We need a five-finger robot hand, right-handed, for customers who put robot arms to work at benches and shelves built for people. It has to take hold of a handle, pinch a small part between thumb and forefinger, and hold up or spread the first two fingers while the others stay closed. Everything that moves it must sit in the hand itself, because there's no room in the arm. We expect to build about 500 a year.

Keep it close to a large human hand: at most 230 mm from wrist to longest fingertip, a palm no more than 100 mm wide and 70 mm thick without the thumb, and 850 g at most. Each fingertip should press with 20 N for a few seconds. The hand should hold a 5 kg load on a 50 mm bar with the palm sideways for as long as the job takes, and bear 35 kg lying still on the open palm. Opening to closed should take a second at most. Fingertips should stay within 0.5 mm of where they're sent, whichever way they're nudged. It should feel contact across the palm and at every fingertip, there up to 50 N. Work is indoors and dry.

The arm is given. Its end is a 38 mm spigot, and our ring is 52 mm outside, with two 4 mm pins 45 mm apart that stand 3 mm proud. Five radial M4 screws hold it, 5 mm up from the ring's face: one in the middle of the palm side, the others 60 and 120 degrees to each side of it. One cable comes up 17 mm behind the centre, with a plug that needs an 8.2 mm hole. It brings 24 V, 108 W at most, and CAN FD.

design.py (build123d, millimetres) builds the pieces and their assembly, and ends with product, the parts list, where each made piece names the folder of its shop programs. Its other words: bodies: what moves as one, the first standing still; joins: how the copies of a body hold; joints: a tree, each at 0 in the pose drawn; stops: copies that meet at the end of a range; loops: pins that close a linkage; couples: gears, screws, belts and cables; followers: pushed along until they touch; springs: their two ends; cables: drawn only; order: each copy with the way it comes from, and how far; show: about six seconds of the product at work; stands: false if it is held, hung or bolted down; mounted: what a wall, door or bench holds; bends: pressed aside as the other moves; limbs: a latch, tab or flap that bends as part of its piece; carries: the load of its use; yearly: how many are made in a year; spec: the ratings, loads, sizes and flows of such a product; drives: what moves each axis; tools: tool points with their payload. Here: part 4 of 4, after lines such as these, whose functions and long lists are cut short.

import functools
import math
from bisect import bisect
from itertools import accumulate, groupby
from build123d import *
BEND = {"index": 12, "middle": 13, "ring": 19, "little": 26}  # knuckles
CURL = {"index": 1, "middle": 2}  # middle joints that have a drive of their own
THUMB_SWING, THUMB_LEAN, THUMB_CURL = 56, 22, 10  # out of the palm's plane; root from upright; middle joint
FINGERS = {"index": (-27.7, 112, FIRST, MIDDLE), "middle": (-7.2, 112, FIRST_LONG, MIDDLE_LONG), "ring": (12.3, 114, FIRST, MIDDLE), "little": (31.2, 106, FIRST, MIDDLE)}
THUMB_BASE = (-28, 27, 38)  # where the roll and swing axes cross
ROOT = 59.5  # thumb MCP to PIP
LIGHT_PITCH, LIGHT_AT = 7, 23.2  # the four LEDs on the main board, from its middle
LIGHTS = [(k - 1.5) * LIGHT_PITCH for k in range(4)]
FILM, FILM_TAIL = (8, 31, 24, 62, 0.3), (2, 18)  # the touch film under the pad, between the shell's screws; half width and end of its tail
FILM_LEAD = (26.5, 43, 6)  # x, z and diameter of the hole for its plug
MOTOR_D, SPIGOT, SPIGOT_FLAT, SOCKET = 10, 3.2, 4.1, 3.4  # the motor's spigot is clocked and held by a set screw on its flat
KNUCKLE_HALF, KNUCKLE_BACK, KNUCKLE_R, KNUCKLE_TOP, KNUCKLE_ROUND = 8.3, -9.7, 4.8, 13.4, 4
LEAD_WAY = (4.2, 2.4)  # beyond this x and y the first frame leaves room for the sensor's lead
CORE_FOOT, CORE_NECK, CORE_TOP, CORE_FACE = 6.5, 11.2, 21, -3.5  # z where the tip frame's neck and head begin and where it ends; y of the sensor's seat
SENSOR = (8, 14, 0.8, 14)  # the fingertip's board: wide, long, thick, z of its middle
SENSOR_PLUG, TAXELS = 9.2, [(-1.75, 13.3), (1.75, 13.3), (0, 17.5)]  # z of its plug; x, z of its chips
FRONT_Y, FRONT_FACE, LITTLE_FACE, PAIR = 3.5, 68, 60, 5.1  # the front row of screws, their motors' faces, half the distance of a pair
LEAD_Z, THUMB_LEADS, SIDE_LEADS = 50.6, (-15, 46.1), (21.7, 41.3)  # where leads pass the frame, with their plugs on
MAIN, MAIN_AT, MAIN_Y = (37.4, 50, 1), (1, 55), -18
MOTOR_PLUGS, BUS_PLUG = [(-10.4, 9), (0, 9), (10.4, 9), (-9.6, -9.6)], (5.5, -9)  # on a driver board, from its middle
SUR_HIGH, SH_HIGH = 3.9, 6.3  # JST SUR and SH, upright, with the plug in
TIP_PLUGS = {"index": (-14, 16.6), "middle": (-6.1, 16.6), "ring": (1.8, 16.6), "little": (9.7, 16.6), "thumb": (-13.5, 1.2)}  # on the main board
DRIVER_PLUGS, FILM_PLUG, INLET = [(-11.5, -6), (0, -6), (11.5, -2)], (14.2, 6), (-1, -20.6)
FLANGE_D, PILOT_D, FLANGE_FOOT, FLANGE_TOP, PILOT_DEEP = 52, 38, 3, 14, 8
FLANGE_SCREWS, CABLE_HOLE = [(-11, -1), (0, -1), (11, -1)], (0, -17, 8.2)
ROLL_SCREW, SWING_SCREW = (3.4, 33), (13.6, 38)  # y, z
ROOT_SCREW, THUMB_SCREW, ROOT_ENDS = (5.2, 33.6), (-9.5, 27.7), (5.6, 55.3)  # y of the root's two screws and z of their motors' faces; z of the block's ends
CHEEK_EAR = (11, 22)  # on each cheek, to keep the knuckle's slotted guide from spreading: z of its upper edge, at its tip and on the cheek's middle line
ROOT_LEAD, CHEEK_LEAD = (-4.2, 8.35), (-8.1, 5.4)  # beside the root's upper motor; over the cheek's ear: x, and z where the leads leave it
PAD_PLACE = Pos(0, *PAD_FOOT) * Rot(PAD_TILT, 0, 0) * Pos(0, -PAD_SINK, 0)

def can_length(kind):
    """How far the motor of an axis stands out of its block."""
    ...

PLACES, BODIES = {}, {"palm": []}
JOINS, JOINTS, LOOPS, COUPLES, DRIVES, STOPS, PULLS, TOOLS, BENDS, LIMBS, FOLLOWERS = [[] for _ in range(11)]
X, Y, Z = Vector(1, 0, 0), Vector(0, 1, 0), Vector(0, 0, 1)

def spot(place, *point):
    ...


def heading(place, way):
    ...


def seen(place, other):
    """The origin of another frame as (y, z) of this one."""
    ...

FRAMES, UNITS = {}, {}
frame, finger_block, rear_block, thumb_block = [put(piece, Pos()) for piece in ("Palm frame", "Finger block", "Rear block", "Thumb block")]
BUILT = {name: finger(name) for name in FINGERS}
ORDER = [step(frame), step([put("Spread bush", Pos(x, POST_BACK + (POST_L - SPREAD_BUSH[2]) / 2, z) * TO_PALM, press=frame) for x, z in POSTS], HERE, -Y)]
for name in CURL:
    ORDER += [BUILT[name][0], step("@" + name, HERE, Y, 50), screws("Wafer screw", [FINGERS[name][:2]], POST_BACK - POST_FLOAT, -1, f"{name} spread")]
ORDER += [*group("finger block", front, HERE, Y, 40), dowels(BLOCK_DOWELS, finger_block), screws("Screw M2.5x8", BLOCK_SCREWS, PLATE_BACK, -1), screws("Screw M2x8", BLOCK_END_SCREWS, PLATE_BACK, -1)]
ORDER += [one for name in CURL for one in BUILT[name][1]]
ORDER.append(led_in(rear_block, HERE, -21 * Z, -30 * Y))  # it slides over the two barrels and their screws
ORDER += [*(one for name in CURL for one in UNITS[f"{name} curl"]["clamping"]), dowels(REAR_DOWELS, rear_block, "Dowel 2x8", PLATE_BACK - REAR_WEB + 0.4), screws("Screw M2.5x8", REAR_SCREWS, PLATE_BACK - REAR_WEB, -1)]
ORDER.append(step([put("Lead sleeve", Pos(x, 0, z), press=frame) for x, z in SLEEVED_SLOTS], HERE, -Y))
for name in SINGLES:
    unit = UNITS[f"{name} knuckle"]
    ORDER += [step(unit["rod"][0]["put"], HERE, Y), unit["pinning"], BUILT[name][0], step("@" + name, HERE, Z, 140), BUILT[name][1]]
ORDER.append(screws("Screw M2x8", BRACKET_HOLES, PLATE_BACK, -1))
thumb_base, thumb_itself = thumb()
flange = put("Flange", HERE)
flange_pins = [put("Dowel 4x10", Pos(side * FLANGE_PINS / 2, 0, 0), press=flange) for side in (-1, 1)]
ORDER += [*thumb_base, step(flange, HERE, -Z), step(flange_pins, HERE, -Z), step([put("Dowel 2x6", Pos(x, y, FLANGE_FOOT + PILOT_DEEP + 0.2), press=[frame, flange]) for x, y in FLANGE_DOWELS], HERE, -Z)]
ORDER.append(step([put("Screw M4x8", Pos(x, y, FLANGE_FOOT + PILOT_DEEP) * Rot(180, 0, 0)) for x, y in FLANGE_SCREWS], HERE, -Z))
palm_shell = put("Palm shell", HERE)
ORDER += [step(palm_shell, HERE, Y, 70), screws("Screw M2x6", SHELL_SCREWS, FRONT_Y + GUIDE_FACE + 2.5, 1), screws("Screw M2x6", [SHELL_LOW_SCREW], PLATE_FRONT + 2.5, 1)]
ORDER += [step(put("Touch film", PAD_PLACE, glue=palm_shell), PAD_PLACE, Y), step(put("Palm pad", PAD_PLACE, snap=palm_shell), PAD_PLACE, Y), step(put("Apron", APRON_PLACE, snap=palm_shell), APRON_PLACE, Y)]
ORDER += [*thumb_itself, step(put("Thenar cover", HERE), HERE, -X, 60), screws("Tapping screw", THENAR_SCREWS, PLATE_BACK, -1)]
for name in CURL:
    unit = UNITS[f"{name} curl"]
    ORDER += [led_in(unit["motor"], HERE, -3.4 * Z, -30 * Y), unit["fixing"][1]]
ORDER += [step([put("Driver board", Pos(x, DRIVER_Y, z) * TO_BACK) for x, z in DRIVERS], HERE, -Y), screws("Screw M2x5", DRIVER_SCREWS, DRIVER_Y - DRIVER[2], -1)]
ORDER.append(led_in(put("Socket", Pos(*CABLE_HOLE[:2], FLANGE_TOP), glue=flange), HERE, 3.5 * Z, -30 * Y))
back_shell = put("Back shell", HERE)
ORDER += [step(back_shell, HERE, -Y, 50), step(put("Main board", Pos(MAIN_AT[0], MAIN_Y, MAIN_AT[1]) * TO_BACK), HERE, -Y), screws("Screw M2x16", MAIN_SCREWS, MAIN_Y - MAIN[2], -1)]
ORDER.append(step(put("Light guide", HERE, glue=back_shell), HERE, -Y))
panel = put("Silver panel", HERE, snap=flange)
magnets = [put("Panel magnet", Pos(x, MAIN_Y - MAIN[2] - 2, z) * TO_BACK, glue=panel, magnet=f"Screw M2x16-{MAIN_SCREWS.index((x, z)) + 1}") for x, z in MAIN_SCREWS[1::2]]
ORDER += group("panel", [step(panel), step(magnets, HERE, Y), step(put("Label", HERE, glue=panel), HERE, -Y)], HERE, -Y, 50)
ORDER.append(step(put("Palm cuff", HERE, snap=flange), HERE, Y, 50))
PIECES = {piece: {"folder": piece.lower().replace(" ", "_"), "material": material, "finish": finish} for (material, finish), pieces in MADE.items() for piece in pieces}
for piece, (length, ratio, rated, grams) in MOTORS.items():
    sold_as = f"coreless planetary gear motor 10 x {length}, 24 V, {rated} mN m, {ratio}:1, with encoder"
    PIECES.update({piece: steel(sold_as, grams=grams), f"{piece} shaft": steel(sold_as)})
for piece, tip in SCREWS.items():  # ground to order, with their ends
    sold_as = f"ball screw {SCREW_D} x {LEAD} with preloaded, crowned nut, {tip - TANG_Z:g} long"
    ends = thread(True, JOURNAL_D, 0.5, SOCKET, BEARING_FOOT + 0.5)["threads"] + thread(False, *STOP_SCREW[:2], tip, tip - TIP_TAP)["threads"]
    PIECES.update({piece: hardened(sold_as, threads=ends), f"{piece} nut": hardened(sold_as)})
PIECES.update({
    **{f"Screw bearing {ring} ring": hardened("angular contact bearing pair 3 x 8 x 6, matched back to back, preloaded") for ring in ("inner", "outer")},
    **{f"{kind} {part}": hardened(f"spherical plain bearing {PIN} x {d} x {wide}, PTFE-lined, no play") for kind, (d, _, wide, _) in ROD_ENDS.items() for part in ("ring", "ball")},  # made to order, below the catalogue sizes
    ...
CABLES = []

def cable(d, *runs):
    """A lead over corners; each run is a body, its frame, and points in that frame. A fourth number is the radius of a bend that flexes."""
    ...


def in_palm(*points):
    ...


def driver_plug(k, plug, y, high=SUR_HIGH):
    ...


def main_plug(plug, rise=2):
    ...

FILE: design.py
def tip_lead(name, side, *foot):
    """From the sensor's plug past the tip joint's pin on the pad side, and down the middle segment."""
    _, middle, tip = FRAMES[name]
    top, length = CORE_FACE + SENSOR[2] + SUR_HIGH, seen(middle, tip)[1]
    return (f"{name} tip", tip, (0, top, SENSOR_PLUG), (0, top + 1.95, SENSOR_PLUG), (2.4 * side, 3.4, 4, 4), (2.4 * side, 2.2, 0.5, 4)), (f"{name} curl", middle, (2.4 * side, 0.6, length - 8.5, 4), *foot)


# The electrics
# 24 V (12 to 24): from the arm through two contacts a pole of the socket (6 A), the main board's 6.3 A fuse, and a 2.5 A fuse and bus lead (2 A) for each driver. The arm's stop button cuts this rail.
# Each bridge limits its motor to 0.485 A by its shunt: 1.94 A a driver, 5.8 A if all twelve stall; the controller keeps the sum to the hand's 4.5 A. RUN holds the drivers in reset, with all bridges off.
# 3.3 V, 0.5 A: a converter on each board, for its controller, the encoders, the touch sensors and the light arc. CAN FD comes through the socket to the main board.
# Each motor has one flat lead for its winding and its encoder. Driver 1: the thumb's four; driver 2: middle finger and little finger; driver 3: index and ring finger.
# At power-up the hand finds its zeros by opening, the way its springs pull, so that nothing that lies in it can stall an axis early. Each nut creeps onto a hard stop with a fifth of the bridge's limit, some 60 N.
# The thumb goes first: its knuckle and then its roll onto their stop screws; the roll returns to the middle, and swing and curl open onto their blocks.
# Index and middle finger straighten onto the rear block, and lean back 11 degrees onto their stop screws; the nuts of ring and little finger meet the knuckle brackets.
# Each nut backs off and touches again; an axis whose two counts differ stays off. Every nut has a hard stop at both ends, so that no wrong count and no push can run it off its track.
# There are no brakes: a grip is held by current, and yields when the power is off. The steady torques hold 1 kg on every digit, and 20 N is a peak.
# Each driver reads its motors' currents at the shunts, and from them and the voltage each winding's resistance, and so its heat: at 120 C it folds the current back to the steady value.
# Touch: three three-axis Hall chips in each fingertip, and the palm's film of 144 cells, which also senses approach. Each has a lead with a plug to the main board.
LEAD_D, BUS_D, LANE_Y, CROSS_Y, OVER_Y = 0.5, 0.8, -14.6, -17.1, -27.3  # lanes: over the drivers, across the rear motors, over the main board
THUMB_LOOP = (-18, -26, 24, 38)  # the thumb's leads take their slack from a loop behind the frame: x of its legs, z of its foot and top
(side_x, side_z), (thumb_x, thumb_z), (cheek_x, cheek_z), root = SIDE_LEADS, THUMB_LEADS, CHEEK_LEAD, FRAMES["thumb"][0]
FRONT_LEADS = [("index spread", 2, 0, [(-32.8, -3.6), (-28, -5.8), (-21.4, -5.8), (-21.4, -9)]), ("index knuckle", 2, 2, [(-19.6, FRONT_Y), (-18, -1.4), (-18, -9)]), ("middle spread", 1, 0, [(-13.2, FRONT_Y), (-13.2, -9)]),
               ("middle knuckle", 1, 3, [(-1.2, -9)])]
for k, (name, driver, plug, way) in enumerate(FRONT_LEADS):  # the outer two go through the frame's slots, the inner two from their motors' tails through the thumb's sleeve
    (x, _, tail), inner, lane_x = spot(UNITS[name]["place"], 0, 0, -can_length("knuckle")), k in (1, 2), 2 + 0.8 * k
    z = thumb_z + 1.8 - 0.6 * k if inner else LEAD_Z - 0.3
    start = [(*way[0], tail) if inner else (x, FRONT_Y - MOTOR_D / 2, z), *((*point, z) for point in way)]
    turns = [(start[-1][0], CROSS_Y, z), (lane_x, CROSS_Y, z)] * (k < 3) + [(lane_x, CROSS_Y, 94 - k)] * (k < 2) + [(start[-1][0], LANE_Y, z)] * (k == 3)
    cable(LEAD_D, in_palm(*start, *turns, *driver_plug(driver, MOTOR_PLUGS[plug], CROSS_Y if k == 2 else LANE_Y - (k < 2))))
for k, (name, driver) in enumerate((("index curl", 2), ("middle curl", 1))):
    x, y, z = spot(UNITS[name]["place"], MOTOR_D / 2, 0, 2 - can_length("curl") + 2 * k)
    turns = [(x + 2.2, y, z), (x + 2.2, CROSS_Y, z), (4.6, CROSS_Y, z), (4.6, CROSS_Y, 90)] if k == 0 else [(x + 2.2, y, z), (x + 3.2, LANE_Y - 1, z + 2), (12, LANE_Y - 1, 60)]
    cable(LEAD_D, in_palm((x, y, z), *turns, *driver_plug(driver, MOTOR_PLUGS[1], LANE_Y - 1)))
x, y, z = spot(UNITS["ring knuckle"]["place"], MOTOR_D / 2 - 1.4, 0, -can_length("ring"))
turns = [(x, y, side_z + 1.1), (side_x - 1.8, y, side_z + 1.1), (side_x - 1.8, LANE_Y, side_z + 1.1), (20.4, LANE_Y, 51), (18, LANE_Y - 1.6, 58), (11, LANE_Y - 1.6, 70)]
cable(LEAD_D, in_palm((x, y, z), *turns, *driver_plug(2, MOTOR_PLUGS[3], LANE_Y)))
x, y, _ = spot(UNITS["little knuckle"]["place"], -MOTOR_D / 2, 0, 0)
cable(LEAD_D, in_palm((x, y, side_z), (x - 2.6, y, side_z), (x - 2.6, LANE_Y, side_z), (31, LANE_Y, 50), *driver_plug(1, MOTOR_PLUGS[2], LANE_Y)))
(roll_y, roll_z), (swing_y, swing_z) = ROLL_SCREW, SWING_SCREW
cable(LEAD_D, in_palm((side_x, roll_y, roll_z + MOTOR_D / 2), (side_x, roll_y, side_z - 1.1), (side_x, LANE_Y, side_z - 1.1), *driver_plug(0, MOTOR_PLUGS[2], LANE_Y)))
cable(LEAD_D, in_palm((side_x + 1, swing_y - 4.3, swing_z + 2.55), (side_x + 1, 6, side_z - 0.4), (side_x + 1, LANE_Y - 0.6, side_z - 0.4), (12, LANE_Y - 0.6, 28), (-5.6, LANE_Y, 24), *driver_plug(0, MOTOR_PLUGS[3], LANE_Y)))


def from_thumb(k, *inside):
    """Out of the root's mouth, past the swing axis, through the frame and round a loop."""
    (down, up, foot, top), y = THUMB_LOOP, -9 - 1.2 * k
    x, z, swing = thumb_x - 2 + k, thumb_z - 1.2, Pos(THUMB_BASE) * Rot(0, 0, -90 - THUMB_SWING)
    slack = (down, y, top), (down, y, foot, 3.9), (up, y, foot, 3.9), (up, y, top), (up + 2, LANE_Y - k, top + 0.6)
    return ("thumb knuckle", root, *inside, (-6.8, 8.4, 2 + 0.6 * k)), ("thumb swing", swing, (-7.2, -1, 6.6 + 0.6 * k)), in_palm((x, 19, z), (x, y, z), *slack)


knuckle_tail, curl_tail = ROOT_SCREW[1] + can_length("thumb knuckle"), THUMB_SCREW[1] - can_length("thumb curl")
cable(LEAD_D, *from_thumb(1, (*ROOT_LEAD, knuckle_tail - 1.5), (*ROOT_LEAD, 39), (-6.8, 7.8, 34), (cheek_x, 7.8, CHEEK_EAR[1]), (cheek_x, 7.8, cheek_z)), in_palm(*driver_plug(0, MOTOR_PLUGS[1], LANE_Y - 1)))
cable(LEAD_D, *from_thumb(0, (-3.6, THUMB_SCREW[0] + 3.5, curl_tail + 1), (-4.9, -5, curl_tail + 0.2), (-8.4, -5, 5.4), (-8.4, 4, 5.4)), in_palm(*driver_plug(0, MOTOR_PLUGS[0], LANE_Y)))
cable(LEAD_D, *tip_lead("thumb", -1, (-2.6, 3, 9, 4), (-3.4, 3.8, 6.5, 4), (-4.4, 3.4, 1, 4)), *from_thumb(2, (-4.9, 5.3, ROOT - 3.2), (-6, 5.4, ROOT - 7, 4), (-6, 5.4, 38), (-6.8, 6.2, 33), (cheek_x, 6.4, CHEEK_EAR[1]), (cheek_x, 6.4, cheek_z)), in_palm((-19.4, -17.4, 44), (-19.4, -23.4, 48), (-16, OVER_Y, 52), *main_plug(TIP_PLUGS["thumb"])))
for (name, (x, z, first_l, _)), light in zip(FINGERS.items(), LIGHTS):  # each lead passes beside a leg of the light guide
    side, gap_x, way_x, way_y = -1 if x > 0 else 1, MAIN_AT[0] + light - LIGHT_PITCH / 2, LEAD_WAY[0] + 0.45, LEAD_WAY[1] + 0.5
    at = lambda u, *rest: (side * u, *rest)
    cable(LEAD_D, *tip_lead(name, side, at(way_x, way_y, 9.5, 4), at(way_x, way_y, 1, 4)),
          (f"{name} knuckle", FRAMES[name][0], at(way_x, way_y, first_l - 1, 4), at(way_x, way_y, 17), at(4.95, way_y, KNUCKLE_TOP), at(4.95, way_y + 0.2, 3.9), at(4.7, -2, 4.3, 4)),
          in_palm((x + 5.2 * side, -8.6, z + 4.2, 3), (x + 9 * side, -10.4, z + 0.5, 3), (x + 7 * side, -13.2, z - 4.6, 3), (x + 7 * side, -15.6, 100), (gap_x, CROSS_Y, 88), (gap_x, CROSS_Y, 81.6), (gap_x, -24, 81.6), (gap_x, OVER_Y, 76.6),
                  *main_plug(TIP_PLUGS[name])))
film_at = spot(PAD_PLACE, FILM_LEAD[0], -FILM[4], FILM_TAIL[1] + 0.6)
cable(LEAD_D, in_palm(film_at, (film_at[0], 11, film_at[2]), (side_x + 2.8, 6.6, side_z + 1.6), (side_x + 2.8, 0, side_z + 0.9), (side_x + 2.8, -11, side_z + 0.9), (22.4, -17, 40.6), (20, -22, 41), (15, OVER_Y, 44), *main_plug(FILM_PLUG)))
for k, turns in enumerate(([(9, -19.6, 22.4), (6, -26.6, 32), (-4, -28.2, 44)], [(21.6, -20, 53.6), (16, -26.4, 53), (9, -28.2, 49)], [(21, -20, 80), (20.6, -22.6, 68), (12.5, -28, 66)])):
    cable(BUS_D, in_palm(*driver_plug(k, BUS_PLUG, -17.9, SH_HIGH)[::-1], *turns, *main_plug(DRIVER_PLUGS[k], 2.8)))
cable(1.4, in_palm((*CABLE_HOLE[:2], FLANGE_TOP + 6), (*CABLE_HOLE[:2], 22), (0, MAIN_Y - 2, 28.5), (0, MAIN_Y - 2, MAIN_AT[1] + INLET[1] - 3.3)))


def grip(knuckles, curls, swing, thumb_lean, thumb_curl, spread=0, roll=0):
    """A hand shape, in degrees from the straight digits."""
    return {**{f"{name} knuckle": angle - BEND[name] for name, angle in zip(FINGERS, knuckles)}, **{f"{name} curl": angle - CURL[name] for name, angle in zip(CURL, curls)}, "index spread": -spread, "middle spread": -spread / 4,
            "thumb roll": roll, "thumb swing": swing - THUMB_SWING, "thumb knuckle": THUMB_LEAN - thumb_lean, "thumb curl": thumb_curl - THUMB_CURL}


product = {
    "name": "Five-finger robot hand",
    "yearly": 500,
    "pieces": PIECES,
    "bodies": BODIES,
    "joins": JOINS,
    "joints": JOINTS,
    "loops": LOOPS,
    "couples": COUPLES,
    "drives": DRIVES,
    "stops": STOPS,
    "springs": PULLS,
    "tools": TOOLS,
    "limbs": LIMBS,
    "followers": FOLLOWERS,
    "bends": BENDS,
    "cables": CABLES,
    "order": ORDER,
    "show": [{"move": grip((2, 2, 2, 2), (2, 2), 24, 55, 2, spread=12, roll=-8), "seconds": 1.2},
             {"move": grip((48, 50, 60, 62), (48, 50), 85, 46, 38), "seconds": 1.4},
             {"move": grip((4, 4, 72, 72), (3, 3), 100, 42, 55, spread=12, roll=12), "seconds": 1.2},
             {"move": grip((45, 12, 10, 8), (42, 10), 90, 30, 14), "seconds": 1.2},
             {"move": grip(BEND.values(), CURL.values(), THUMB_SWING, THUMB_LEAN, THUMB_CURL), "seconds": 1}],
    "stands": False,
    "mounted": [flange],
    "carries": [{"on": ["Palm pad-1"], "newtons": 343, "way": [0, -1, 0]}],  # 35 kg with the palm up
    "spec": {"grams": 750, "volts": 24, "watts": 108, "loads": [{"on": tool["on"], "newtons": 20, "way": heading(FRAMES[name][2], -Y), "at": tool["at"]} for name, tool in zip(FRAMES, TOOLS)]},
}
